**Hand-over after the visit: power for small server and AV racks**

The customer installs and looks after 19-inch racks in offices and schools. Technicians restart one hung device at a time, and today they pull plugs behind the rack. They want a one-unit rack power strip with eight separately switched outlets, 5,000 a year.

**Power**
- 120 V, 15 A in all, 12 A continuous. An overload cuts everything, and is reset from the front without spare parts.
- Eight NEMA 5-15R outlets at the rear. Straight plugs up to 34 mm wide must fit in all of them at once. A plug can take 67 N to pull out.
- Fixed cord with a 5-15P plug, at least 2 m long, holding a pull of 156 N.
- Touchable metal within 0.1 ohm of the plug's earth pin.

**At the front**
- Switch each outlet by hand, and see its state from 2 m in a dark rack.
- A sleeve or a dragged cable must not switch anything. Reaching a switch takes one finger and less than 5 N. Whatever the finger moves must survive 20 N of leaning.

**In the rack**
- EIA-310, 1U: panel 482.6 mm wide, fixing centres 465.1 x 31.75 mm, 450 mm between the posts. Front fixings only.
- Stay inside the 44.45 mm unit height in use; the neighbours are close.
- At most 120 mm behind the mounting face, cord aside, and 20 mm ahead of the panel with the rack door shut.
- At most 2.4 kg with the cord, as one person holds it while starting the screws.
- People steady themselves on the back: 50 N down on the rear edge must not bend it for good.
- Indoors, -5 to 40 °C, no fan.

**Money and making**
Factory cost: 45 dollars at most. We are a sheet-metal shop with a small plastics section. There is money for two small moulds and no dedicated press dies. Assembly is by hand, without soldering.

## Design

## What the rack and the technician ask

Three loads size the structure. All of them reach the rack through two ears at the front.

- 50 N down on the rear edge twists the ears.
- 156 N on the cord pulls the case back against the posts.
- 20 N of leaning on whatever the finger moves to reach a switch levers at its joint.

The whole 15 A passes through the cord, the overload device and the first links, so every internal lead is 14 AWG, like the cord.

## Keeping sleeves off eight switches

A lit rocker per outlet shows its own state. The open question is how to shield it.

| Option | Size here | Verdict |
|---|---|---|
| Rockers recessed 12 mm | takes 12 of the 18 mm between the two rows of connectors inside | a pocket that admits a finger also admits a plug's corner; loses |
| One door over all | 7 x 38 + 25 = 291 mm long | opening it bares all eight rockers; loses |
| A flip lid per rocker | 25 mm wide, 14 mm proud | bares one rocker only; chosen |

The lids hinge at the bottom, so their weight holds them open. A top hinge would need a second catch to hold the lid up. Eight identical lids on eight identical frames use exactly the two moulds allowed.

## Fitting the depth and the width

From front to back there are 16 mm of switch, 20.5 mm of tab and connector, 18 mm for bending leads, 20.5 mm of connector and 21 mm of outlet. That makes the 96 mm case. The outlets sit half a pitch to the left of their switches, which leaves room for the leads.

The pitch is 38 mm, so 34 mm plugs keep 4 mm between them. The breaker and the cord entry share the free left end.

## One blank from ear to ear

A separate front panel would put a screwed joint between the ears and the case, and add a piece to pay for. An extruded case needs its own die. So front, ears, floor, rear wall, top flanges and end tabs are one folded tray. A U-shaped cover closes the top and both ends.

The ears join the front by necks 35.3 mm high, between the bend reliefs. With 50 N on the rear edge, each neck carries 50 x 94.5 / 2 = 2,360 N·mm of twist. The shear is 3 x 2,360 / (35.3 x t²).

| Tray sheet | Shear from 50 N | Whole unit | Verdict |
|---|---|---|---|
| 1.2 mm | 139 MPa | 1.9 kg | past the shear yield of about 136 MPa |
| 1.5 mm | 89 MPa | 2.1 kg | chosen |
| 2.0 mm | 50 MPa | 2.45 kg | over the mass limit; with a frame's 1 mm plate and the paint it is also thicker than the 3 mm a switch can grip |

The unit's own weight adds about 19 MPa, so the chosen neck reaches 108 MPa before any plugs hang on the unit.

A straight pull on the cord puts about 146 N on the left ear, 6.7 mm from its neck: 146 x 6.7 / 13.2 mm³ = 74 MPa in bending.

The panel is 43.65 mm high, 0.8 mm under the unit height. That leaves no room for raised screw heads, so the cover's ten M3 screws are countersunk. Drawn and tapped collars in the tray give them 2.8 mm of thread.

## The flip guard

The frame is trapped between the switch's rim and the panel, so it needs no screws. Two pegs off the centre lines set it square and the right way up.

The lid turns on two 3 mm pips and lands on the frame's bottom rail at 65 degrees. At 100 degrees it would bare the rocker more, but hang about 7 mm in front of the unit below; at 65 its lowest point is 0.4 mm above the panel's lower edge. The rail's top slopes to meet the lid's end. With 20 N on its finger tab, 35 mm from the axis, and the stop 5.7 mm from it, the stop takes 20 x 35 / 5.7 = 123 N. Each pip takes about 61 N. On the slope, the lid also pushes the rail down with 123 x sin 28° = 58 N, 3.8 mm above the middle of the rail's two feet. It pushes the rail in with 123 x cos 28° = 109 N, 1.9 mm beyond the flat of the panel, as the rail stands over the bend. Each foot is 2 mm wide and 5 mm high, so they see (58 x 3.8 + 109 x 1.9) / 16.7 + 58 / 20 = 28 MPa. A finger at the tab's edge, 4 mm off centre, loads the nearer foot 1 + 2 x 4 / 19.2 = 1.42 times as much: 40 MPa.

The frame's top rail is the detent spring: 12.5 mm from root to hook, 1.8 mm thick, lifted 0.6 mm. Its root strain is 1.5 x 1.8 x 0.6 / 12.5² = 1.0 per cent, against about 2 per cent for polycarbonate that is flexed often. Both ramps are at 30 degrees, to lift the spring without twisting its root much.

Shut, the lid clears the highest corner of the rocker by 1.4 mm, and a knock passes through the frame into the panel.

## Overload and wiring

A fuse needs a spare, so a push-to-reset thermal breaker feeds all eight switches. A flat on its neck stops it turning while its nut is tightened.

A circuit board needs soldering, and screw terminals mean about 50 joints to tighten. Insulated push-on receptacles need neither. Each takes one lead or two, so the supply, neutral, lamp and earth rows are loops from tab to tab. The cord's earth core goes first to a stud in the floor, under a nut of its own, and has the most slack. A lead bonds the cover and is long enough for it to lie beside the open case.

## Materials and making

| Piece | Material | Process | What it asks of the shape |
|---|---|---|---|
| Tray | galvanised steel, 1.5 mm | turret punching, six bends, powder coat | round-ended reliefs at the ears; 0.15 mm for paint in the fits |
| Cover | galvanised steel, 1.2 mm | turret punching, two bends, powder coat | 0.4 mm land under each countersink; 0.5 mm of play at each end |
| Guard frame, 40,000 a year | polycarbonate V0 | injection moulding, straight pull | 1 degree of draft; openings under pips and hook |
| Guard lid, 40,000 a year | frosted polycarbonate V0 | injection moulding, two side pins | 3 degrees of draft for the texture |
| Harness | 14 AWG stranded copper | cut and crimped | one gauge, one receptacle |

Galvanised sheet lets the earth seats and the backs of the ears stay unpainted without rusting. At 5,000 a year, standard punches and a press brake avoid any dedicated die.

Bought: switches, outlets, breaker, receptacles, cord with plug, bushing, studs and fasteners. The bushing must be rated for 156 N on this cord; a common one of the same outline is sold for 150 N.

## Order of assembly

1. Clinch the earth studs into tray and cover, then coat both.
2. Snap in the outlets. Peg on the guard frames and snap the switches through them.
3. Fit the breaker and its nut, then the bushing with the cord. Crimp the cord's neutral core to the harness.
4. Fasten the earth lugs. Push on the receptacles, outlets first.
5. Connect the cover's earth lead and screw the cover down.
6. Clip on the lids, half open.
7. Test earth, insulation, polarity and lamps.

## Check against the brief

| Target | Verdict |
|---|---|
| Eight outlets, 34 mm plugs | met: 38 mm pitch |
| 15 A, 12 A continuous, -5 to 40 °C, no fan | to be tested; own loss estimated at 8 W |
| Overload reset from the front | met: push-to-reset breaker |
| 67 N on a plug | to be tested; 67 / (2 x 5 x 0.52) = 13 MPa on the outlet's wedges |
| Cord of 2 m or more | met: 2.4 m |
| 156 N on the cord | to be tested |
| Earth path of 0.1 ohm | to be tested; the cord's core takes about 0.02 ohm |
| State seen from 2 m | to be tested, through the shut lid |
| No accidental switching | to be tested; the shut lid clears the rocker by 1.4 mm, but a cable that snags its finger tab can open it; if it then reaches the rocker, the frame must shroud the tab |
| Under 5 N to open | to be tested; estimated at 1.5 to 2.7 N |
| 20 N on an open lid | to be tested; frame estimated at 40 MPa, two thirds of yield |
| EIA-310 fit | met: 465.1 x 31.75 mm centres, body 440 mm wide |
| Inside 44.45 mm in use | met with lids shut and open: at 65 degrees a lid stays 0.4 mm above the panel's lower edge. To be tested on a sample guard: that a finger still reaches both ends of the rocker at this angle |
| 120 mm behind, 20 mm ahead | met: 102.5 mm and 14 mm |
| 2.4 kg | met: about 2.1 kg |
| 50 N on the rear edge | to be tested; 108 MPa, without plugs, against a shear yield of about 136 MPa, which DX51D steel does not guarantee. The tray needs a grade that does, such as S280GD (162 MPa in shear), and the plugs' weight must be added to the sum |
| 45 dollars | not costed; the one-piece tray, identical guards and stock electrical parts serve it, but prices and shop times must be added up before release |

The ear necks are the weak spot. They have little in reserve, so nothing may be stored on the case, and the cord and the plugs' cords must be tied to the rack, since a hard downward pull would bend them: 156 N straight down on the cord gives 3 x 156 x 102.5 / (2 x 35.3 x 1.5²) = 302 MPa. Whether the cords can be tied is still to be asked of the customer; if not, the necks must be stiffened. The detent spring is the other: with every tolerance against it, its root is estimated at 43 MPa, 0.7 of yield. Sample guards must be opened and shut over a service life; if a root cracks, the spring must be made thinner.

design.py (build123d, millimetres) builds the pieces and their assembly, and ends with product, the parts list, where each made piece names the folder of its shop programs. Its other words: bodies: what moves as one, the first standing still; joins: how the copies of a body hold; joints: a tree, each at 0 in the pose drawn; holds_by: the pair that keeps a setting, or hand, or load; stops: copies that meet at the end of a range; followers: pushed along until they touch; cables: drawn only; order: each copy with the way it comes from, and how far; show: about six seconds of the product at work; stands: false if it is held, hung or bolted down; mounted: what a wall, door or bench holds; limbs: a latch, tab or flap that bends as part of its piece; yearly: how many are made in a year; spec: the ratings, loads, sizes and flows of such a product; turn: leaves its place by turning; tools: tool points with their payload.

FILE: design.py
"""Eight-outlet switched 1U rack PDU, 120 V 15 A."""
import math

from build123d import *


# Case
WIDTH, HEIGHT = 482.6, 44.45 - 0.8  # EIA-310 panel, 1U
RACK_HOLES = (465.1, 31.75)  # EIA-310
RACK_SLOT = (10, 7)
EAR_R = 4
BODY, DEPTH = 440, 96
MID = HEIGHT / 2
T, COVER_T = 1.5, 1.2  # sheet of the tray, and of the cover
BEND_R = 1.2
FOLD, COVER_FOLD = BEND_R + T, BEND_R + COVER_T  # outside radii
COAT = 0.15  # room for two coats of powder
ROOF = HEIGHT - COVER_T  # underside of the cover
TRAY_H = ROOF - COAT
FRONT_FLANGE, REAR_FLANGE = 16.5, 13
FLANGE_X = BODY / 2 - COVER_FOLD - 0.3  # the top flanges end just short of the cover's bends
RELIEF, RELIEF_PAST = 1.5, 0.8  # slots that free the bends: width, and reach past the bend
COVER_Y = T + 0.5  # the cover's edge stays clear of the ears
COVER_PLAY = 0.5  # at each end, for coat and bending; the end screws spring the cover's ends in by what is left
TRAY_X = BODY / 2 - COVER_T - COVER_PLAY
NOTCH = FOLD + 0.2  # where two bends meet at the rear corners; too small for a 2.5 mm probe
TAB_Y, TAB_H = (17, DEPTH - NOTCH), 13  # the tray's end tabs
CORNER_R = 1.5  # the cover's free corners
SCREW_D, SCREW_L, SCREW_HEAD, SCREW_HOLE = 3, 6, 5.4, 3.8  # M3, 90 degree head, undercut for thin sheet
SCREW_XS, SCREW_FRONT_Y, SCREW_REAR_Y = (-200, 0, 200), 11, 89
END_SCREW_YS, END_SCREW_Z = (24, 85), 7  # the ears hide the front ones
COLLAR_H = 1.3  # drawn and tapped in the tray
STUD_D, STUD_LS = 4, (18, 8)  # clinched earth studs M4 in floor and cover
FLOOR_STUD = (-150, 58)
COVER_STUD = (184, 72)

# Channels
CHANNELS, PITCH, FIRST_X = 8, 38, -81
CHANNEL_XS = [FIRST_X + k * PITCH for k in range(CHANNELS)]
OUTLET_XS = [x - PITCH / 2 for x in CHANNEL_XS]  # between the switches, to leave room for the leads
SWITCH_RIM, SWITCH_CUT, SWITCH_DEPTH = (14, 31, 2.2), (11, 28.5), 17
SWITCH_HOLE = SWITCH_CUT[0] + COAT, SWITCH_CUT[1] + COAT + 0.2  # longer, as a thick panel wants
ROCKER_TILT = 8  # to either side
OUTLET_RIM, OUTLET_CUT, OUTLET_DEPTH = (27, 27, 2), 24, 21
BLADE_PITCH, EARTH_DROP, BLADE_Y = 12.7, 11.9, 5  # NEMA 5-15
SLOT_W, NEUTRAL_SLOT, LIVE_SLOT, EARTH_HOLE = 2.2, 8.7, 7.1, 5.3  # NEMA 5-15R
SNAP_W, SNAP_BARB = 5, 0.6  # snap wedges of switch and outlet
SPADE, SPADE_HOLE, SPADE_HOLE_AT, SPADE_PITCH = (6.3, 0.8, 8), 1.65, 3.5, 10  # push-on tabs to IEC 61210
RECEPTACLE, RECEPTACLE_GAP, WIRE_D = (9, 4.6, 20), 0.5, 3

# Breaker and cord
BREAKER_X = -190
NECK_D, NECK_FLAT, NECK_L, NECK_PLAY = 11, 4.8, 6.5, 0.2  # M11 x 1; the flat, from the axis, keeps it from turning
BREAKER_CASE, BREAKER_TAB_X = (29, 14, 30), 8
NUT_D, NUT_H = 17, 4
BUTTON_D, BUTTON_OUT = 7, 3.5
BUTTON_L, BUTTON_TRIP = 12, 3
CORD_X, CORD_D = -195, 9.2
BUSH_HOLE, BUSH_FLATS, BUSH_HEAD, BUSH_TAIL = 15.9, 14.3, (18.9, 16.7, 8), 12
COIL_X, COIL_Y, COIL_TURNS, COIL_STEP = (-92, 162), (210, 308), 4, 12  # the cord's outer turn, and how each next one shortens
PLUG_AT, PLUG_TURN = (158, 271, 21.2), 12
PLUG_RIM, PLUG_BODY, PLUG_RELIEF, PLUG_RIBS = 4, 20, 12, 4
BLADE, BLADE_HOLE_AT, PIN_D, PIN_L = (1.52, 6.35, 17.5), 11.7, 4.75, 20.6  # NEMA 5-15P
WASHER_T, TEETH, EARTH_NUT_H = 0.5, 8, 3.2  # toothed washer and nut M4
RING_D, RING_HOLE, RING_T, RING_L, RING_TUBE = 8, 4.3, 1.6, 14, 4.2  # earth lug

# Guard: x across, y up, z out of the panel
GUARD_W, PLATE, WALL = 25, 1, 1.4
LID_DRAFT, FRAME_DRAFT = 3, 1  # the lid's frosted texture wants more
LEAN = math.tan(math.radians(LID_DRAFT))
LID_Y, BULGE, CROWN_R, CROWN_Y, LID_EDGE_R = (-19, 17.3), 14, 25, -1, 2
GRIP_W, GRIP_RISE, GRIP_Z, GRIP_T = 8, 1.4, 3.7, 1.6  # the lid's finger tab
LID_OPEN, CATCH_LIFT = 65, 5  # degrees; opened further, the lid would hang in front of the unit below
PLAY, KNUCKLE_R, KNUCKLE_GAP = 0.1, 3.2, 0.3  # play all round a pip; the round end of each cheek, and its room
PIVOT_Y, PIVOT_Z = LID_Y[0] + KNUCKLE_R, KNUCKLE_R + KNUCKLE_GAP
PIP_D, PIP_IN = 3, 1.1  # the round pivot pips: diameter, and depth in the lid's holes
PIP_X = GUARD_W / 2 - WALL - (PIVOT_Z - PLATE) * LEAN + PIP_IN  # its tip
RIB_X, RIB_T, RIB_R, RIB_END = GUARD_W / 2 - WALL - 0.5, 2, 3, 14  # the frame's side walls, inside the lid
FRAME_BOTTOM, STOP_Y = -21.5, LID_Y[0] - KNUCKLE_GAP  # edges of the rail that the open lid lands on
STOP_TILT = math.radians(90 + LID_DRAFT - LID_OPEN)  # of the open lid's end
STOP_Z = PIVOT_Z + (PIVOT_Z - PLATE) * LEAN / math.cos(STOP_TILT) + (PIVOT_Y - FRAME_BOTTOM) * math.tan(STOP_TILT)
PEGS, PEG_D, PEG_HOLE = [(-9.5, 12), (9.5, -8)], 2.4, 2.8  # set the frame square and the right way up
NIB_OUT, LAND = 1, 0.4  # the lid's half of the detent
HOOK_X, HOOK_W, HOOK_IN = 8.5, 3, 0.6  # the frame's half, and how deep they catch
RAMP = 30  # of nib and hook, to the lid's way: flat enough to lift the spring without twisting its root
RAMP_RUN = 1 / math.tan(math.radians(RAMP))
HOOK_Y, HOOK_Z = LID_Y[1] + NIB_OUT - HOOK_IN, PLATE + LAND + HOOK_IN * RAMP_RUN + PLAY  # its tip
ARM_Y, ARM_T, ARM_H = LID_Y[1] + NIB_OUT + 0.2, 1.8, 3.3
ARM_ROOT, ARM_GAP = -4, 0.3

LOW, HIGH = (Align.CENTER, Align.CENTER, Align.MIN), (Align.CENTER, Align.CENTER, Align.MAX)


def on_front(x, out=0):
    """A place on the front panel: x across, y up, z toward the user."""
    return Plane.XZ.location * Pos(x, MID, out)


def on_rear(x):
    return Plane((x, DEPTH, MID), x_dir=(-1, 0, 0), z_dir=(0, 1, 0)).location


def on_top(y, z):
    return [Pos(x, y, z) for x in SCREW_XS]


def on_ends(x):
    return [Pos(side * x, y, END_SCREW_Z) * Rot(0, side * 90, 0) for side in (-1, 1) for y in END_SCREW_YS]


def folded(t, *middle):
    """Section of a bent sheet, by the corners of its middle line."""
    with BuildSketch() as section:
        with BuildLine():
            FilletPolyline(*middle, radius=BEND_R + t / 2)
        trace(line_width=t)
    return section.sketch


def make_tray():
    """Front with its ears, floor, rear wall, two top flanges and two end tabs, from one blank."""
    front, back, top, end = T / 2, DEPTH - T / 2, TRAY_H - T / 2, TRAY_X - T / 2
    relief = FOLD + RELIEF_PAST
    with BuildPart() as tray:
        with BuildSketch(Plane.YZ):
            add(folded(T, (FRONT_FLANGE, top), (front, top), (front, T / 2), (back, T / 2), (back, top), (DEPTH - REAR_FLANGE, top)))
        extrude(amount=TRAY_X, both=True)
        with BuildSketch(Plane.XY.offset(TRAY_H)):  # shortens the top flanges
            Rectangle(WIDTH, 2 * DEPTH)
            Rectangle(2 * FLANGE_X, 2 * DEPTH, mode=Mode.SUBTRACT)
        extrude(amount=-relief, mode=Mode.SUBTRACT)
        with BuildSketch():  # frees the end tabs
            for inset, y0, y1 in ((relief, TAB_Y[0] - RELIEF, TAB_Y[1]), (NOTCH, TAB_Y[1], DEPTH)):
                with Locations((TRAY_X - inset, y0)):
                    Rectangle(inset, y1 - y0, align=Align.MIN)
            mirror(about=Plane.YZ)
        extrude(amount=NOTCH, mode=Mode.SUBTRACT)
        with BuildSketch(Plane.XZ.offset(-TAB_Y[0])):
            add(folded(T, (-end, TAB_H), (-end, T / 2), (end, T / 2), (end, TAB_H)))
        extrude(amount=TAB_Y[0] - TAB_Y[1])
        with BuildSketch(Plane.XZ):  # ears; the slots beside the bends end round, to spare the necks
            with Locations((0, MID)):
                RectangleRounded(WIDTH, HEIGHT, EAR_R)
                Rectangle(2 * FLANGE_X, HEIGHT, mode=Mode.SUBTRACT)
                with GridLocations(*RACK_HOLES, 2, 2):
                    SlotOverall(*RACK_SLOT, mode=Mode.SUBTRACT)
            Rectangle(2 * TRAY_X, 2 * relief, mode=Mode.SUBTRACT)
            for x, z in ((TRAY_X, 0), (FLANGE_X, TRAY_H)):
                with Locations((0, z)), GridLocations(2 * x + RELIEF, 0, 2, 1):
                    SlotOverall(2 * relief, RELIEF, 90, mode=Mode.SUBTRACT)
        extrude(amount=-T)
        with BuildSketch(on_front(0)):  # cut-outs
            with Locations((BREAKER_X, 0)):
                add(neck_section(NECK_PLAY))
            with Locations(*[(x, 0) for x in CHANNEL_XS]):
                Rectangle(*SWITCH_HOLE)
                with Locations(*PEGS):
                    Circle(PEG_HOLE / 2)
        extrude(amount=-T, mode=Mode.SUBTRACT)
        with Locations(*OUTLETS):
            Box(OUTLET_CUT + COAT, OUTLET_CUT + COAT, T, align=HIGH, mode=Mode.SUBTRACT)
        with BuildSketch(on_rear(CORD_X)):
            add(bush_section(BUSH_HOLE + COAT, BUSH_FLATS + COAT))
        extrude(amount=-T, mode=Mode.SUBTRACT)
        with Locations(*COLLARS):
            Cylinder((SCREW_D + T) / 2, T + COLLAR_H, align=HIGH)
            Hole(SCREW_D / 2, T + COLLAR_H)
        with Locations((*FLOOR_STUD, T)):
            Hole(STUD_D / 2, T)
    return tray.part


def make_cover():
    end, top = BODY / 2 - COVER_T / 2, HEIGHT - COVER_T / 2
    with BuildPart() as cover:
        with BuildSketch(Plane.XZ.offset(-COVER_Y)):
            add(folded(COVER_T, (-end, 0), (-end, top), (end, top), (end, 0)))
        extrude(amount=COVER_Y - DEPTH)
        fillet(cover.edges().filter_by(Axis.X).group_by(Axis.Z)[0], CORNER_R)
        with Locations(*SCREW_PLACES):
            CounterSinkHole(SCREW_HOLE / 2, SCREW_HEAD / 2, COVER_T, 90)
        with Locations((*COVER_STUD, HEIGHT)):
            Hole(STUD_D / 2, COVER_T)
    return cover.part


def dome(inset, bottom):
    """The lid's outside, or the room in it."""
    top = LID_Y[1] - inset
    with BuildPart() as form:
        with BuildSketch(Plane.XY.offset(PLATE)):
            with Locations((0, (top + bottom) / 2)):
                Rectangle(GUARD_W - 2 * inset, top - bottom)
        extrude(amount=BULGE, taper=LID_DRAFT)
        with Locations((0, CROWN_Y, BULGE - CROWN_R)):
            Cylinder(CROWN_R - inset, 2 * GUARD_W, rotation=(0, 90, 0), mode=Mode.INTERSECT)
        rim, end = form.faces().sort_by(Axis.Z)[0], form.faces().sort_by(Axis.Y)[0]
        fillet(form.edges() - rim.edges() - end.edges(), LID_EDGE_R - inset)
    return form.part


def knuckles():
    """The round ends of the lid's cheeks."""
    with BuildPart() as pair:
        with BuildSketch(Plane.XZ.offset(-PIVOT_Y)):
            Polygon(*[(GUARD_W / 2 - inset - (z - PLATE) * LEAN, z) for inset, z in ((0, 0), (0, BULGE), (WALL, BULGE), (WALL, 0))], align=None)
            mirror(about=Plane.YZ)
        extrude(amount=KNUCKLE_R + 1, both=True)
        with Locations((0, PIVOT_Y, PIVOT_Z)):
            Cylinder(KNUCKLE_R, 2 * GUARD_W, rotation=(0, 90, 0), mode=Mode.INTERSECT)
    return pair.part


def grip_outline():
    side, shoulder, root = GRIP_W / 2, ARM_Y + ARM_T, LID_Y[1] - WALL
    with BuildSketch() as outline:
        with BuildLine():
            Polyline((-side, shoulder), (-side, root), (side, root), (side, shoulder))
            SagittaArc((-side, shoulder), (side, shoulder), GRIP_RISE)
        make_face()
    return outline.sketch


def make_guard_lid():
    top = LID_Y[1]
    with BuildPart() as lid:
        add(dome(0, PIVOT_Y))  # its lower end meets the stop
        with BuildSketch(Plane.XY.offset(GRIP_Z)):
            add(grip_outline())
        extrude(amount=GRIP_T, dir=(0, 0, 1), taper=LID_DRAFT)
        with Locations((0, top, PLATE)):  # under the tab the wall stands square, to leave the core
            Box(GRIP_W + 1, WALL / 2, GRIP_Z - PLATE, align=(Align.CENTER, Align.MAX, Align.MIN))
        with BuildSketch(Plane.YZ.offset(HOOK_X)):  # nib, with a ramp for opening
            Polygon((top - 0.3, PLATE), (top + NIB_OUT, PLATE), (top + NIB_OUT, PLATE + LAND), (top - 0.3, PLATE + LAND + (NIB_OUT + 0.3) * RAMP_RUN), align=None)
        extrude(amount=HOOK_W / 2, both=True)
        add(dome(WALL, LID_Y[0]), mode=Mode.SUBTRACT)  # open at the bottom, so that the cheeks can spring over the pips
        add(knuckles())
        with Locations((0, PIVOT_Y, PIVOT_Z)):  # pivot holes
            Cylinder(PIP_D / 2 + PLAY, GUARD_W, rotation=(0, 90, 0), mode=Mode.SUBTRACT)
    return lid.part


def stop_rail():
    """The frame's bottom rail, the lid's stop, on the feet of the side walls."""
    with BuildPart() as rail:
        with BuildSketch():
            with Locations((0, FRAME_BOTTOM)):
                Rectangle(GUARD_W, STOP_Y - FRAME_BOTTOM, align=(Align.CENTER, Align.MIN))
                with GridLocations(2 * RIB_X - RIB_T, 0, 2, 1):
                    Rectangle(RIB_T, PIVOT_Y - FRAME_BOTTOM, align=(Align.CENTER, Align.MIN))
        extrude(amount=STOP_Z, taper=FRAME_DRAFT)
        with BuildSketch(Plane.YZ):  # slopes a degree more than the lid's end, so that the lid bears far from its axis
            Polygon((FRAME_BOTTOM, STOP_Z), (FRAME_BOTTOM, 2 * STOP_Z), (PIVOT_Y, 2 * STOP_Z),
                    (PIVOT_Y, STOP_Z - (PIVOT_Y - FRAME_BOTTOM) * math.tan(STOP_TILT + math.radians(1))), align=None)
        extrude(amount=GUARD_W, both=True, mode=Mode.SUBTRACT)
    return rail.part


def make_guard_frame():
    top, slope = ARM_Y + ARM_T, ARM_Y - HOOK_Y + 0.1
    with BuildPart() as frame:
        with BuildSketch():  # side wall: carries the pip, stiffens the plate and keeps the shut lid from moving sideways
            with Locations((RIB_X, RIB_END)):
                Rectangle(RIB_T, RIB_END - PIVOT_Y + RIB_R, align=Align.MAX)
        extrude(amount=PIVOT_Z + RIB_R, taper=FRAME_DRAFT)
        fillet(frame.edges().filter_by(Axis.X).group_by(Axis.Z)[-1], RIB_R)
        with BuildSketch(Plane.YZ.offset(PIP_X)), Locations((PIVOT_Y, PIVOT_Z)):  # pip
            Circle(PIP_D / 2)
        extrude(amount=RIB_X - PIP_X - RIB_T / 2)
        with BuildSketch(Plane.XZ.offset(-PIVOT_Y)), Locations((PIP_X, PIVOT_Z)):  # its lead-in, on the side that the stop doesn't load
            Polygon((0, 0.2), (0, PIP_D / 2 + 0.1), (-PIP_IN - 0.1, PIP_D / 2 + 0.1), align=None)
        extrude(amount=PIP_D, both=True, mode=Mode.SUBTRACT)
        mirror(about=Plane.YZ)
        add(stop_rail())
        with BuildSketch():  # lower wall: ties the side walls together and closes the guard from below
            with Locations((0, PIVOT_Y)):
                Rectangle(2 * RIB_X - RIB_T, WALL, align=(Align.CENTER, Align.MAX))
        extrude(amount=PIVOT_Z + RIB_R - 0.5, taper=FRAME_DRAFT)
        with BuildSketch() as plate:  # notched where the lid's knuckles turn
            notch = PIVOT_Y + KNUCKLE_R
            Polygon((0, FRAME_BOTTOM), (RIB_X, FRAME_BOTTOM), (RIB_X, notch), (GUARD_W / 2, notch), (GUARD_W / 2, top), (0, top), align=None)
            mirror(about=Plane.YZ)
            Rectangle(*SWITCH_CUT, mode=Mode.SUBTRACT)
            Rectangle(SNAP_W + 1, SWITCH_CUT[1] + 2 * SNAP_BARB + 0.3, mode=Mode.SUBTRACT)  # the switch's wedges pass here
            fillet(plate.vertices().filter_by_position(Axis.Y, PIVOT_Y, ARM_Y), 0.3)
            with Locations((ARM_ROOT + GUARD_W / 2, (LID_Y[1] + ARM_Y) / 2)):  # frees the spring
                SlotOverall(GUARD_W, ARM_Y - LID_Y[1], mode=Mode.SUBTRACT)
        extrude(amount=PLATE, taper=FRAME_DRAFT)
        with BuildSketch():  # top rail: fast at its left end, it is the spring of the detent
            with Locations((0, ARM_Y)):
                Rectangle(GUARD_W, ARM_T, align=(Align.CENTER, Align.MIN))
        extrude(amount=ARM_H, taper=FRAME_DRAFT)
        with BuildSketch(Plane.YZ.offset(HOOK_X)):  # hook, with ramps both ways
            Polygon((HOOK_Y, HOOK_Z), (HOOK_Y + slope, HOOK_Z - slope * RAMP_RUN), (top - 0.2, ARM_H),
                    (HOOK_Y + slope, HOOK_Z + LAND + slope * RAMP_RUN), (HOOK_Y, HOOK_Z + LAND), align=None)
        extrude(amount=HOOK_W / 2, both=True)
        with BuildSketch(Plane.XZ.offset(-top)):  # the spring rises clear of the panel
            Polygon((ARM_ROOT + 1, 0), (GUARD_W, 0), (GUARD_W, ARM_GAP), (ARM_ROOT + 3, ARM_GAP), align=None)
        extrude(amount=ARM_T, mode=Mode.SUBTRACT)
        with Locations(*PEGS):
            Cylinder(PEG_D / 2, T, align=HIGH)
        chamfer(frame.edges().group_by(Axis.Z)[0], 0.3)
    return frame.part



def neck_section(play):
    with BuildSketch() as section:
        Circle(NECK_D / 2 + play)
        split(bisect_by=Plane.XZ.offset(NECK_FLAT + play), keep=Keep.BOTTOM)
    return section.sketch


def bush_section(d, flats):
    with BuildSketch() as section:
        Circle(d / 2)
        Rectangle(2 * d, flats, mode=Mode.INTERSECT)
    return section.sketch


def snap_body(w, h, depth, grip):
    """The box behind a snap-in rim, with a wedge above and below that catches behind the coated panel."""
    with BuildPart() as body:
        Box(w - 0.3, h - 0.3, depth, align=HIGH)
        with BuildSketch(Plane.YZ):
            Polygon((h / 2 - 0.2, -grip), (h / 2 - 0.2, -0.7 * depth), (h / 2 + SNAP_BARB, -grip), align=None)
            mirror(about=Plane.YZ)
        extrude(amount=SNAP_W / 2, both=True)
    return body.part


def make_spade():  # push-on tab 6.3 x 0.8, IEC 61210
    with BuildPart() as spade:
        Box(*SPADE, align=LOW)
        chamfer(spade.edges().filter_by(Axis.Y).group_by(Axis.Z)[-1], 0.9)
        with Locations((0, 0, SPADE_HOLE_AT)):
            Cylinder(SPADE_HOLE / 2, SPADE[1], rotation=(90, 0, 0), mode=Mode.SUBTRACT)
    return spade.part


def make_receptacle():
    with BuildPart() as receptacle:
        with BuildSketch(Plane.XY.offset(RECEPTACLE_GAP)):
            RectangleRounded(*RECEPTACLE[:2], 1)
        extrude(amount=RECEPTACLE[2])
        Box(SPADE[0] + 0.2, SPADE[1] - 0.04, SPADE[2] + RECEPTACLE_GAP, align=LOW, mode=Mode.SUBTRACT)  # pinches the tab
        with Locations(Pos(0, SPADE[1] / 2, SPADE_HOLE_AT) * Rot(90, 0, 0)):  # detent, in the tab's hole
            Cone(SPADE_HOLE / 2 - 0.05, 0.3, 0.4, align=LOW)
    return receptacle.part


def make_switch():
    with BuildPart() as housing:
        Box(*SWITCH_RIM, align=LOW)
        fillet(housing.edges().filter_by(Axis.Z), 1)
        chamfer(housing.faces().sort_by(Axis.Z)[-1].edges(), 0.5)
        add(snap_body(*SWITCH_CUT, SWITCH_DEPTH, PLATE + T + COAT))
        with Locations((0, 0, SWITCH_RIM[2] / 2)):  # well and pivot holes for the rocker
            Box(SWITCH_CUT[0] - 1.7, SWITCH_CUT[1] - 2.3, 13, mode=Mode.SUBTRACT)
            Cylinder(0.65, SWITCH_CUT[0] - 0.8, rotation=(0, 90, 0), mode=Mode.SUBTRACT)
    return housing.part


def make_switch_rocker():
    """About its pivot, level; the lamp is inside."""
    r, dip = SWITCH_CUT[1] / 2 - 1.3, SWITCH_RIM[2] / 2 + 0.3
    rise = dip + r * math.tan(math.radians(ROCKER_TILT))
    with BuildPart() as rocker:
        with BuildSketch(Plane.YZ):
            Circle(r)
            Polygon((0, dip), (-r, rise), (-r, -2), (r, -2), (r, rise), align=None, mode=Mode.INTERSECT)
        extrude(amount=SWITCH_CUT[0] / 2 - 1, both=True)
        Cylinder(0.6, SWITCH_CUT[0] - 0.9, rotation=(0, 90, 0))
    return rocker.part

def make_outlet():  # NEMA 5-15R
    with BuildPart() as outlet:
        Box(*OUTLET_RIM, align=LOW)
        fillet(outlet.edges().filter_by(Axis.Z), 1.5)
        add(snap_body(OUTLET_CUT, OUTLET_CUT, OUTLET_DEPTH, T + COAT))
        with BuildSketch(Plane.XY.offset(OUTLET_RIM[2])):
            for x, long in ((-BLADE_PITCH / 2, NEUTRAL_SLOT), (BLADE_PITCH / 2, LIVE_SLOT)):
                with Locations((x, BLADE_Y)):
                    Rectangle(SLOT_W, long)
            with Locations((0, BLADE_Y - EARTH_DROP)):
                Circle(EARTH_HOLE / 2)
                Rectangle(EARTH_HOLE, EARTH_HOLE / 2, align=(Align.CENTER, Align.MIN))
        extrude(amount=1 - OUTLET_RIM[2] - OUTLET_DEPTH, mode=Mode.SUBTRACT)
    return outlet.part


def make_breaker():
    with BuildPart() as breaker:
        Box(*BREAKER_CASE, align=HIGH)
        extrude(neck_section(0), NECK_L)
        with Locations((0, 0, NECK_L)):
            Hole(BUTTON_D / 2 + 0.1, BUTTON_L - BUTTON_OUT)
    return breaker.part


def make_breaker_button():
    with BuildPart() as button:
        with Locations((0, 0, NECK_L + BUTTON_OUT)):
            Cylinder(BUTTON_D / 2, BUTTON_L, align=HIGH)
        fillet(button.edges().sort_by(Axis.Z)[-1], 0.6)
    return button.part


def make_breaker_nut():
    with BuildPart() as nut:
        Cylinder(NUT_D / 2, NUT_H, align=LOW)
        chamfer(nut.edges().sort_by(Axis.Z)[-1], 0.6)
        Hole(NECK_D / 2)
    return nut.part

def make_bushing():  # strain relief for a hole of 15.9 x 14.3
    grip = T + COAT
    with BuildPart() as bushing:
        with Locations((0, 0, -BUSH_TAIL)):
            Cone(BUSH_HOLE / 2 - 0.9, BUSH_HOLE / 2 + 0.5, BUSH_TAIL - grip, align=LOW)
        Box(2 * BUSH_HOLE, BUSH_FLATS - 0.2, 2 * BUSH_TAIL, mode=Mode.INTERSECT)
        extrude(bush_section(BUSH_HOLE - 0.2, BUSH_FLATS - 0.2), -grip)
        extrude(bush_section(*BUSH_HEAD[:2]), BUSH_HEAD[2])
        fillet(bushing.faces().sort_by(Axis.Z)[-1].edges(), 0.8)
        Hole(CORD_D / 2)
    return bushing.part


def make_plug():
    """NEMA 5-15P: its face on z = 0, the cord toward -z."""
    with BuildPart() as plug:
        with BuildSketch() as face:
            Polygon((-13, 12), (-13, -2), (-4, -12.5), (4, -12.5), (13, -2), (13, 12), align=None)
            fillet(face.vertices(), 4)
        extrude(amount=-PLUG_RIM)
        with BuildSketch(Plane.XY.offset(-PLUG_RIM)):
            RectangleRounded(21, 21, 7)
        with BuildSketch(Plane.XY.offset(-PLUG_BODY)):
            RectangleRounded(17, 18, 6)
        loft()
        with Locations((0, 0, -PLUG_BODY)):  # ribbed bend relief
            Cylinder(CORD_D / 2 + 1, PLUG_RELIEF, align=HIGH)
            for k in range(PLUG_RIBS):
                with Locations((0, 0, -(k + 1) * PLUG_RELIEF / PLUG_RIBS)):
                    Cylinder(7.8 - 0.5 * k, 1.8, align=LOW)
        with Locations((0, 0, -(PLUG_BODY + PLUG_RIM) / 2)), PolarLocations(20, 2):  # finger hollows
            Sphere(12, mode=Mode.SUBTRACT)
    return plug.part


def make_plug_contacts():
    with BuildPart() as contacts:
        with Locations((-BLADE_PITCH / 2, BLADE_Y, 0), (BLADE_PITCH / 2, BLADE_Y, 0)):
            Box(*BLADE, align=LOW)
            with Locations((0, 0, BLADE_HOLE_AT)):
                Cylinder(1.6, 2, rotation=(0, 90, 0), mode=Mode.SUBTRACT)
        chamfer(contacts.edges().filter_by(Axis.X).group_by(Axis.Z)[-1], 1)
        with Locations((0, BLADE_Y - EARTH_DROP, 0)):
            Cylinder(PIN_D / 2, PIN_L, align=LOW)
        fillet(contacts.edges().sort_by(Axis.Z)[-1], 1.9)
    return contacts.part


def make_screw():
    """M3 x 6 with an undercut countersunk head and a cross recess."""
    with BuildPart() as screw:
        Cone(SCREW_HOLE / 2, SCREW_HEAD / 2, (SCREW_HEAD - SCREW_HOLE) / 2, align=HIGH)
        Cylinder(SCREW_D / 2, SCREW_L, align=HIGH)
        for plane in (Plane.XZ, Plane.YZ):
            with BuildSketch(plane):
                Polygon((-1.6, 0), (-0.4, -1.8), (0.4, -1.8), (1.6, 0), align=None)
            extrude(amount=0.35, both=True, mode=Mode.SUBTRACT)
    return screw.part


def make_earth_stud(length):
    with BuildPart() as stud:
        Cylinder(STUD_D / 2, length, align=LOW)
        chamfer(stud.edges().sort_by(Axis.Z)[-1], 0.45)
    return stud.part


def make_toothed_washer():  # DIN 6797 A M4
    with BuildPart() as washer:
        Cylinder(RING_D / 2, WASHER_T, align=LOW)
        with PolarLocations(RING_D / 2, TEETH):
            Box(1.8, 1.2, 2, mode=Mode.SUBTRACT)
        Hole(RING_HOLE / 2)
    return washer.part


def make_ring_lug():  # bare ring terminal 2.5 mm2, M4
    with BuildPart() as lug:
        Cylinder(RING_D / 2, RING_T, align=LOW)
        with Locations((RING_L / 4 + 1, 0, 0)):
            Box(RING_L / 2, 3.6, RING_T, align=LOW)
        with Locations(Pos(RING_L, 0, RING_TUBE / 2) * Rot(0, 90, 0)):
            Cylinder(RING_TUBE / 2, RING_L / 2, align=HIGH)
            Hole(1.3, RING_L / 2 - 1.5)
        Hole(RING_HOLE / 2)
    return lug.part


def make_earth_nut():  # ISO 4032 M4
    with BuildPart() as nut:
        with BuildSketch():
            RegularPolygon(3.5, 6, major_radius=False)
            Circle(STUD_D / 2, mode=Mode.SUBTRACT)
        extrude(amount=EARTH_NUT_H)
    return nut.part


# Places
def behind(units, depth, x, y, turn=0):
    """A tab on the back of each unit, z pointing into the case."""
    return [unit * Pos(x, y, -depth) * Rot(180, 0, turn) for unit in units]


SCREW_PLACES = on_top(SCREW_FRONT_Y, HEIGHT) + on_top(SCREW_REAR_Y, HEIGHT) + on_ends(BODY / 2)
COLLARS = on_top(SCREW_FRONT_Y, TRAY_H) + on_top(SCREW_REAR_Y, TRAY_H) + on_ends(TRAY_X)
GUARDS = [on_front(x) for x in CHANNEL_XS]
SWITCHES = [on_front(x, PLATE) for x in CHANNEL_XS]
ROCKERS = [place * Pos(0, 0, SWITCH_RIM[2] / 2) * Rot(ROCKER_TILT, 0, 0) for place in SWITCHES]  # off
OUTLETS = [on_rear(x) for x in OUTLET_XS]
BREAKER = on_front(BREAKER_X, -T)
LINE_TABS, LOAD_TABS, LAMP_TABS = [behind(SWITCHES, SWITCH_DEPTH, 0, level * SPADE_PITCH) for level in (1, 0, -1)]
LIVE_TABS, NEUTRAL_TABS = [behind(OUTLETS, OUTLET_DEPTH, side * BLADE_PITCH / 2, BLADE_Y, 90) for side in (1, -1)]
EARTH_TABS = behind(OUTLETS, OUTLET_DEPTH, 0, BLADE_Y - EARTH_DROP, 180)
SWITCH_TABS, OUTLET_TABS = LINE_TABS + LOAD_TABS + LAMP_TABS, LIVE_TABS + NEUTRAL_TABS + EARTH_TABS
BREAKER_TABS = [place for side in (-1, 1) for place in behind([BREAKER], BREAKER_CASE[2], side * BREAKER_TAB_X, 0, 90)]  # line, load
PLUG = Pos(PLUG_AT) * Rot(0, 0, PLUG_TURN) * Plane.YZ.location * Rot(0, 0, 180)  # earth pin up
STUDS = [Pos(*FLOOR_STUD, 0), Pos(*COVER_STUD, HEIGHT) * Rot(180, 0, 0)]
SEATS = [STUDS[0] * Pos(0, 0, T), STUDS[1] * Pos(0, 0, COVER_T)]  # bare zinc, which a toothed washer bites
SECOND_SEAT = SEATS[0] * Pos(0, 0, 2 * WASHER_T + RING_T + EARTH_NUT_H)
RINGS = [SEATS[0] * Pos(0, 0, WASHER_T) * Rot(0, 0, 180),  # the cord's, under a nut of its own
         SECOND_SEAT * Pos(0, 0, RING_T) * Rot(0, 0, -90),  # to the cover
         SEATS[1] * Pos(0, 0, WASHER_T) * Rot(0, 0, 90),  # on the cover
         SECOND_SEAT]  # to the outlets
WASHERS = SEATS + [place * Pos(0, 0, RING_T) for place in RINGS[:3]]
NUTS = [place * Pos(0, 0, RING_T + WASHER_T) for place in RINGS[:3]]

if __name__ == "__main__":
    frame, lid, switch, rocker = make_guard_frame(), make_guard_lid(), make_switch(), make_switch_rocker()
    outlet, spade, receptacle, screw = make_outlet(), make_spade(), make_receptacle(), make_screw()
    washer, ring, nut = make_toothed_washer(), make_ring_lug(), make_earth_nut()
    assembly = Compound(children=[
        Location() * make_tray(),  # Tray-1
        Location() * make_cover(),  # Cover-1
        *[place * screw for place in SCREW_PLACES],  # Cover screw
        *[place * frame for place in GUARDS],  # Guard frame
        *[place * lid for place in GUARDS],  # Guard lid
        *[place * switch for place in SWITCHES],  # Switch
        *[place * rocker for place in ROCKERS],  # Lit switch rocker
        *[place * spade for place in SWITCH_TABS],  # Switch terminal
        *[place * outlet for place in OUTLETS],  # Outlet
        *[place * spade for place in OUTLET_TABS],  # Outlet terminal
        BREAKER * make_breaker(),  # Breaker-1
        BREAKER * make_breaker_button(),  # Breaker button-1
        *[place * spade for place in BREAKER_TABS],  # Breaker terminal
        on_front(BREAKER_X) * make_breaker_nut(),  # Breaker nut-1
        *[place * receptacle for place in SWITCH_TABS + OUTLET_TABS + BREAKER_TABS],  # Push-on receptacle
        on_rear(CORD_X) * make_bushing(),  # Strain relief bushing-1
        PLUG * make_plug(),  # Mains plug-1
        PLUG * make_plug_contacts(),  # Mains plug contacts-1
        STUDS[0] * make_earth_stud(STUD_LS[0]),  # Floor earth stud-1
        STUDS[1] * make_earth_stud(STUD_LS[1]),  # Cover earth stud-1
        *[place * washer for place in WASHERS],  # Toothed washer
        *[place * ring for place in RINGS],  # Earth ring lug
        *[place * nut for place in NUTS],  # Earth nut
    ])


# Harness of stranded 14 AWG, crimped on the bench: a receptacle takes one lead or two, so a chain stays whole when one is pulled off
X, Y, Z = Vector(1, 0, 0), Vector(0, 1, 0), Vector(0, 0, 1)


def at(place, *point):
    return (place * Pos(point)).position


def cable(colour, *through, d=WIRE_D):
    return {"d": d, "finish": f"{colour} plastic", "through": [["case", list(point), list(way)] for point, way in through]}


def mouth(tab, side=0):
    """Where a lead leaves the receptacle on a tab."""
    return at(tab, side * WIRE_D / 2, 0, RECEPTACLE_GAP + RECEPTACLE[2])


def chain(colour, tabs, out, bow):
    """Slack loops from each receptacle of a row to the next."""
    return [cable(colour, (mouth(a, 1), out), ((mouth(a) + mouth(b)) / 2 + bow, X), (mouth(b, -1), -out)) for a, b in zip(tabs, tabs[1:])]


def ring_end(place):
    return at(place, RING_L, 0, RING_TUBE / 2)


def cord():
    """Through the bushing, round to a flat coil behind the case, and up to the plug that lies on it."""
    z, side_by_side, sweep = CORD_D / 2, CORD_D + 0.1, 70
    through = [(CORD_END, Y), ((CORD_X, COIL_Y[0] - sweep, MID), Y), ((CORD_X + sweep, COIL_Y[0], z), X)]
    for k in range(COIL_TURNS):
        left, right = COIL_X[0] + k * COIL_STEP, COIL_X[1] - k * COIL_STEP
        near, far = COIL_Y[0] + k * side_by_side, COIL_Y[1] - k * side_by_side
        r, r_in = (far - near) / 2, (far - near - side_by_side) / 2
        through += [((right - r, near, z), X), ((right, near + r, z), Y), ((right - r, far, z), -X),
                    ((left + r_in, far, z), -X), ((left, far - r_in, z), -Y), ((left + r_in, near + side_by_side, z), X)]
    return through + [(at(PLUG, 0, 0, -PLUG_BODY - PLUG_RELIEF), X.rotate(Axis.Z, PLUG_TURN))]


CORD_END = at(on_rear(CORD_X), 0, 0, -BUSH_TAIL - 4)
CABLES = [
    cable("black", *cord(), d=CORD_D),
    cable("black", (CORD_END - 2 * X, -Y), ((-206, 68, MID + 8), -Y), (mouth(BREAKER_TABS[0]), -Y)),  # live core
    cable("white", (CORD_END + X + 2 * Z, -Y), ((-175, 70, MID + 6), X), ((-110, 46, MID + 12), X), (mouth(NEUTRAL_TABS[0], -1), Y)),  # neutral core, crimped once the cord is in
    cable("green", (CORD_END + X - 2 * Z, -Y), ((-208, 62, 10), -Y), ((-192, 44, 6), X), (ring_end(RINGS[0]), X)),  # earth core, with the most slack
    cable("black", (mouth(BREAKER_TABS[1]), Y), ((-168, 62, MID), X), ((-110, 42, MID + 8), X), (mouth(LINE_TABS[0], -1), -Y)),  # breaker to the switches
    *chain("black", LINE_TABS, Y, 7 * Y + 3 * Z),
    *[cable("black", (mouth(load), Y), ((mouth(load) + mouth(live)) / 2 - 4 * Z, -X), (mouth(live), Y)) for load, live in zip(LOAD_TABS, LIVE_TABS)],  # switch to outlet
    *chain("white", NEUTRAL_TABS, -Y, -6 * Y + 9 * Z),
    cable("white", (mouth(NEUTRAL_TABS[-1], 1), -Y), ((198, 47, MID), -Z), (mouth(LAMP_TABS[-1], 1), -Y)),  # return of the lamps
    *chain("white", LAMP_TABS, Y, 7 * Y - 4 * Z),
    cable("green", (ring_end(RINGS[3]), X), ((-112, 46, 10), X), (mouth(EARTH_TABS[0], -1), Y)),  # stud to the outlets
    *chain("green", EARTH_TABS, -Y, -6 * Y - 6 * Z),
    cable("green", (ring_end(RINGS[1]), -Y), ((-115, 26, 39), X), ((160, 26, 39), X), (ring_end(RINGS[2]), Y)),  # bonds the cover, and lets it lie beside the case
]

N = range(1, CHANNELS + 1)
BLACK, FROSTED = "#2e2d33 paint", "#d8d8de frosted plastic"  # the guards are translucent, and a lit rocker glows through
SWITCH_UNIT = "lit rocker switch 31 x 14, cut-out 28.5 x 11, 1-pole, 15 A, 125 V, red LED, push-on tabs 6.3 x 0.8"
OUTLET_UNIT = "snap-in outlet NEMA 5-15R, cut-out 24 x 24, 15 A, 125 V, push-on tabs 6.3 x 0.8"
BREAKER_UNIT = "thermal circuit breaker, push to reset, neck M11x1, 15 A, 125 V, push-on tabs 6.3 x 0.8"
PLUG_UNIT = "NEMA mains plug 5-15P, 2.4 m cord SJT 14/3, 15 A"


def each(name, count=CHANNELS):
    return [f"{name}-{n}" for n in range(1, count + 1)]


SWITCH_TERMINALS, OUTLET_TERMINALS, BREAKER_TERMINALS = each("Switch terminal", 3 * CHANNELS), each("Outlet terminal", 3 * CHANNELS), each("Breaker terminal", 2)
TERMINALS = SWITCH_TERMINALS + OUTLET_TERMINALS + BREAKER_TERMINALS
RECEPTACLES = dict(zip(TERMINALS, each("Push-on receptacle", len(TERMINALS))))


def every(joint, value):
    return {f"{joint} {n}": value for n in N}


def earth_set(k):
    return f"Earth ring lug-{k}", f"Toothed washer-{k + len(STUDS)}", f"Earth nut-{k}"


def put(way, travel, *copies):
    return {"put": list(copies), "from": list(way), "travel": travel}


product = {
    "name": "8-outlet switched 1U rack PDU",
    "yearly": 5000,
    "pieces": {
        "Tray": {"folder": "tray", "material": "galvanised steel DX51D", "finish": BLACK,  # the ears' backs stay bare zinc, to bond to the rack
                 "threads": [{"male": False, "d": SCREW_D, "pitch": 0.5, "from": place.position, "to": at(place, 0, 0, -T - COLLAR_H)} for place in COLLARS]},
        "Cover": {"folder": "cover", "material": "galvanised steel DX51D", "finish": BLACK},
        "Guard frame": {"folder": "guard_frame", "material": "PC V0", "finish": FROSTED},
        "Guard lid": {"folder": "guard_lid", "material": "PC V0", "finish": FROSTED},
        "Switch": {"bought": SWITCH_UNIT, "material": "pa66 V0", "finish": "black plastic", "grams": 5},
        "Lit switch rocker": {"bought": SWITCH_UNIT, "material": "pc V0", "finish": "red plastic", "grams": 1.5},
        "Switch terminal": {"bought": SWITCH_UNIT, "material": "brass", "finish": "tin"},
        "Outlet": {"bought": OUTLET_UNIT, "material": "pa66 V0", "finish": "black plastic", "grams": 7},
        "Outlet terminal": {"bought": OUTLET_UNIT, "material": "brass", "finish": "brass"},
        "Breaker": {"bought": BREAKER_UNIT, "material": "bakelite", "finish": "black plastic", "grams": 14,
                    "threads": [{"male": True, "d": NECK_D, "pitch": 1, "from": [0, 0, 0], "to": [0, 0, NECK_L]}]},
        "Breaker button": {"bought": BREAKER_UNIT, "material": "pa66 V0", "finish": "black plastic", "grams": 1},
        "Breaker terminal": {"bought": BREAKER_UNIT, "material": "brass", "finish": "tin"},
        "Breaker nut": {"bought": "round panel nut M11x1", "material": "pa66", "finish": "black plastic", "grams": 0.6,
                        "threads": [{"male": False, "d": NECK_D, "pitch": 1, "from": [0, 0, 0], "to": [0, 0, NUT_H]}]},
        "Push-on receptacle": {"bought": "locking push-on receptacle 6.3 x 0.8, 20 A, for one or two 14 AWG, fully insulated in PA66 V0", "material": "brass", "finish": "white plastic", "grams": 1.1},
        "Strain relief bushing": {"bought": "strain relief bushing, hole 15.9 x 14.3, round cord 9.2, UL 94 V-0, UL 635 recognised for SJT 14/3 at a pull of 156 N", "material": "pa66 V0", "finish": "black plastic", "grams": 3},
        "Mains plug": {"bought": PLUG_UNIT, "material": "pvc", "finish": "black plastic", "grams": 20},  # its cord, about 330 g more, stands among the cables
        "Mains plug contacts": {"bought": PLUG_UNIT, "material": "brass", "finish": "nickel", "grams": 7},
        "Cover screw": {"bought": "undercut flat-head screw M3x6, head 5.4 x 0.8, cross recess", "material": "steel", "finish": "blackened steel", "grams": 0.4,
                        "threads": [{"male": True, "d": SCREW_D, "pitch": 0.5, "from": [0, 0, -COVER_T], "to": [0, 0, -SCREW_L]}]},
        "Floor earth stud": {"bought": "STUD M4x18", "finish": BLACK},  # only the flush head is painted: thread and seat are masked bare
        "Cover earth stud": {"bought": "STUD M4x8", "finish": BLACK},  # the same
        "Toothed washer": {"bought": "toothed lock washer DIN 6797 A M4", "material": "spring steel", "finish": "zinc steel", "grams": 0.1},
        "Earth ring lug": {"bought": "bare ring terminal 2.5 mm2, M4", "material": "copper, tinned", "finish": "tin", "grams": 1.2},
        "Earth nut": {"bought": "ISO4032 M4"},
    },
    "bodies": {"case": ["Tray-1"], "button": ["Breaker button-1"],
               **{f"lid {n}": [f"Guard lid-{n}"] for n in N}, **{f"rocker {n}": [f"Lit switch rocker-{n}"] for n in N}},
    "joins": [
        ["Floor earth stud-1", "Tray-1", "press"],  # both studs clinch the sheet under a ribbed flush head
        ["Cover earth stud-1", "Cover-1", "press"],
        ["Strain relief bushing-1", "Tray-1", "snap"],
        *[[copy, "Tray-1", "snap"] for copy in each("Switch") + each("Outlet")],
        *[[f"Guard lid-{n}", f"Guard frame-{n}", "snap"] for n in N],  # it snaps over the pips, and then turns on them
        *[[receptacle, terminal, "snap"] for terminal, receptacle in RECEPTACLES.items()],
    ],
    "joints": [
        *[{"name": f"guard {n}", "type": "hinge", "on": "case", "moves": f"lid {n}", "at": at(place, 0, PIVOT_Y, PIVOT_Z), "axis": X, "range": [0, LID_OPEN],
           "holds_by": [f"catch {n}", f"Guard lid-{n}"]} for n, place in zip(N, GUARDS)],
        *[{"name": f"switch {n}", "type": "hinge", "on": "case", "moves": f"rocker {n}", "at": place.position, "axis": -X, "range": [0, 2 * ROCKER_TILT]} for n, place in zip(N, ROCKERS)],
        {"name": "trip", "type": "slide", "on": "case", "moves": "button", "at": BREAKER.position, "axis": -Y, "range": [0, BUTTON_TRIP]},
    ],
    "limbs": [{"name": f"catch {n}", "of": f"Guard frame-{n}", "box": [[ARM_ROOT, LID_Y[1] + 0.1, -1], [GUARD_W, HEIGHT, BULGE]],
               "at": at(place, ARM_ROOT, ARM_Y + ARM_T / 2, ARM_H / 2), "axis": -Y, "range": [0, CATCH_LIFT]} for n, place in zip(N, GUARDS)],
    "followers": [{"joint": f"catch {n}", "between": [f"catch {n}", f"Guard lid-{n}"], "toward": -1} for n in N],
    "stops": [{"joint": f"guard {n}", "at": angle, "between": [f"Guard lid-{n}", f"Guard frame-{n}"]} for n in N for angle in (0, LID_OPEN)],
    "cables": CABLES,
    "order": [
        {"put": ["Tray-1"]},
        put(-Z, 20, "Floor earth stud-1"),  # clinched, then coated
        *[put(Y, 35, f"Outlet-{n}", *OUTLET_TERMINALS[n - 1::CHANNELS]) for n in N],
        put(-Y, 10, *each("Guard frame")),
        *[put(-Y, 35, f"Switch-{n}", f"Lit switch rocker-{n}", *SWITCH_TERMINALS[n - 1::CHANNELS]) for n in N],
        {"put": ["Breaker-1", "Breaker button-1", *BREAKER_TERMINALS], "path": [28 * Y, 40 * Z]},
        put(-Y, 15, "Breaker nut-1"),
        put(Y, 20, "Strain relief bushing-1"),  # closed round the cord, which goes in with it and brings its plug
        put(Z, 20, "Mains plug-1", "Mains plug contacts-1"),
        *[put(Z, 50, copy) for copy in ("Toothed washer-1", *earth_set(1), "Earth ring lug-4", *earth_set(2))],
        *[{"put": [RECEPTACLES[terminal] for terminal in row], "path": [(SPADE[2] + 1) * way, 40 * Z]}
          for row, way in ((OUTLET_TERMINALS, -Y), (SWITCH_TERMINALS + BREAKER_TERMINALS, Y))],
        {"group": "cover", "steps": [
            {"put": ["Cover-1"]},
            put(Z, 15, "Cover earth stud-1"),  # clinched, then coated
            *[put(-Z, 50, copy) for copy in ("Toothed washer-2", *earth_set(3))]]},
        put(Z, 50, "@cover"),
        put(Z, 10, *[f"Cover screw-{k}" for k in range(1, 7)]),
        put(-X, 10, "Cover screw-7", "Cover screw-8"),
        put(X, 10, "Cover screw-9", "Cover screw-10"),
        {**put(-Y, 15, *each("Guard lid")), "turn": {"at": at(GUARDS[0], 0, PIVOT_Y, PIVOT_Z), "axis": X, "angle": 45}},  # clipped on half open, then shut
    ],
    "show": [
        {"move": every("guard", LID_OPEN), "seconds": 1.6},
        {"move": every("switch", 2 * ROCKER_TILT), "seconds": 0.8},
        {"light": True, "seconds": 2},
        {"move": every("guard", 0), "seconds": 1.6},
    ],
    "stands": False,
    "mounted": ["Tray-1"],
    "spec": {
        "size": [WIDTH, None, 44], "grams": 2000, "volts": 120, "watts": 1800,  # the mass with the cord; the power passed on, of which it loses about 8 W
        "mates": [["Tray-1", "rack 19 1U"]],
        "swap": {"pull": -Y, "grip": "Tray-1", "tools": True},
        "amps": dict.fromkeys([*BREAKER_TERMINALS, "Switch terminal-1", "Outlet terminal-1"], 15),
        "live": dict.fromkeys(SWITCH_TERMINALS + OUTLET_TERMINALS[:2 * CHANNELS] + BREAKER_TERMINALS, 125),  # neutral counts as live
        "loads": [{"on": "Strain relief bushing-1", "newtons": 156, "way": Y}, {"on": "Outlet-4", "newtons": 67, "way": Y},  # a pull on the cord, and on a plug
                  {"joint": "guard 1", "newtons": 20}],  # a finger that leans on an open lid
        "celsius": [-5, 40],
    },
}
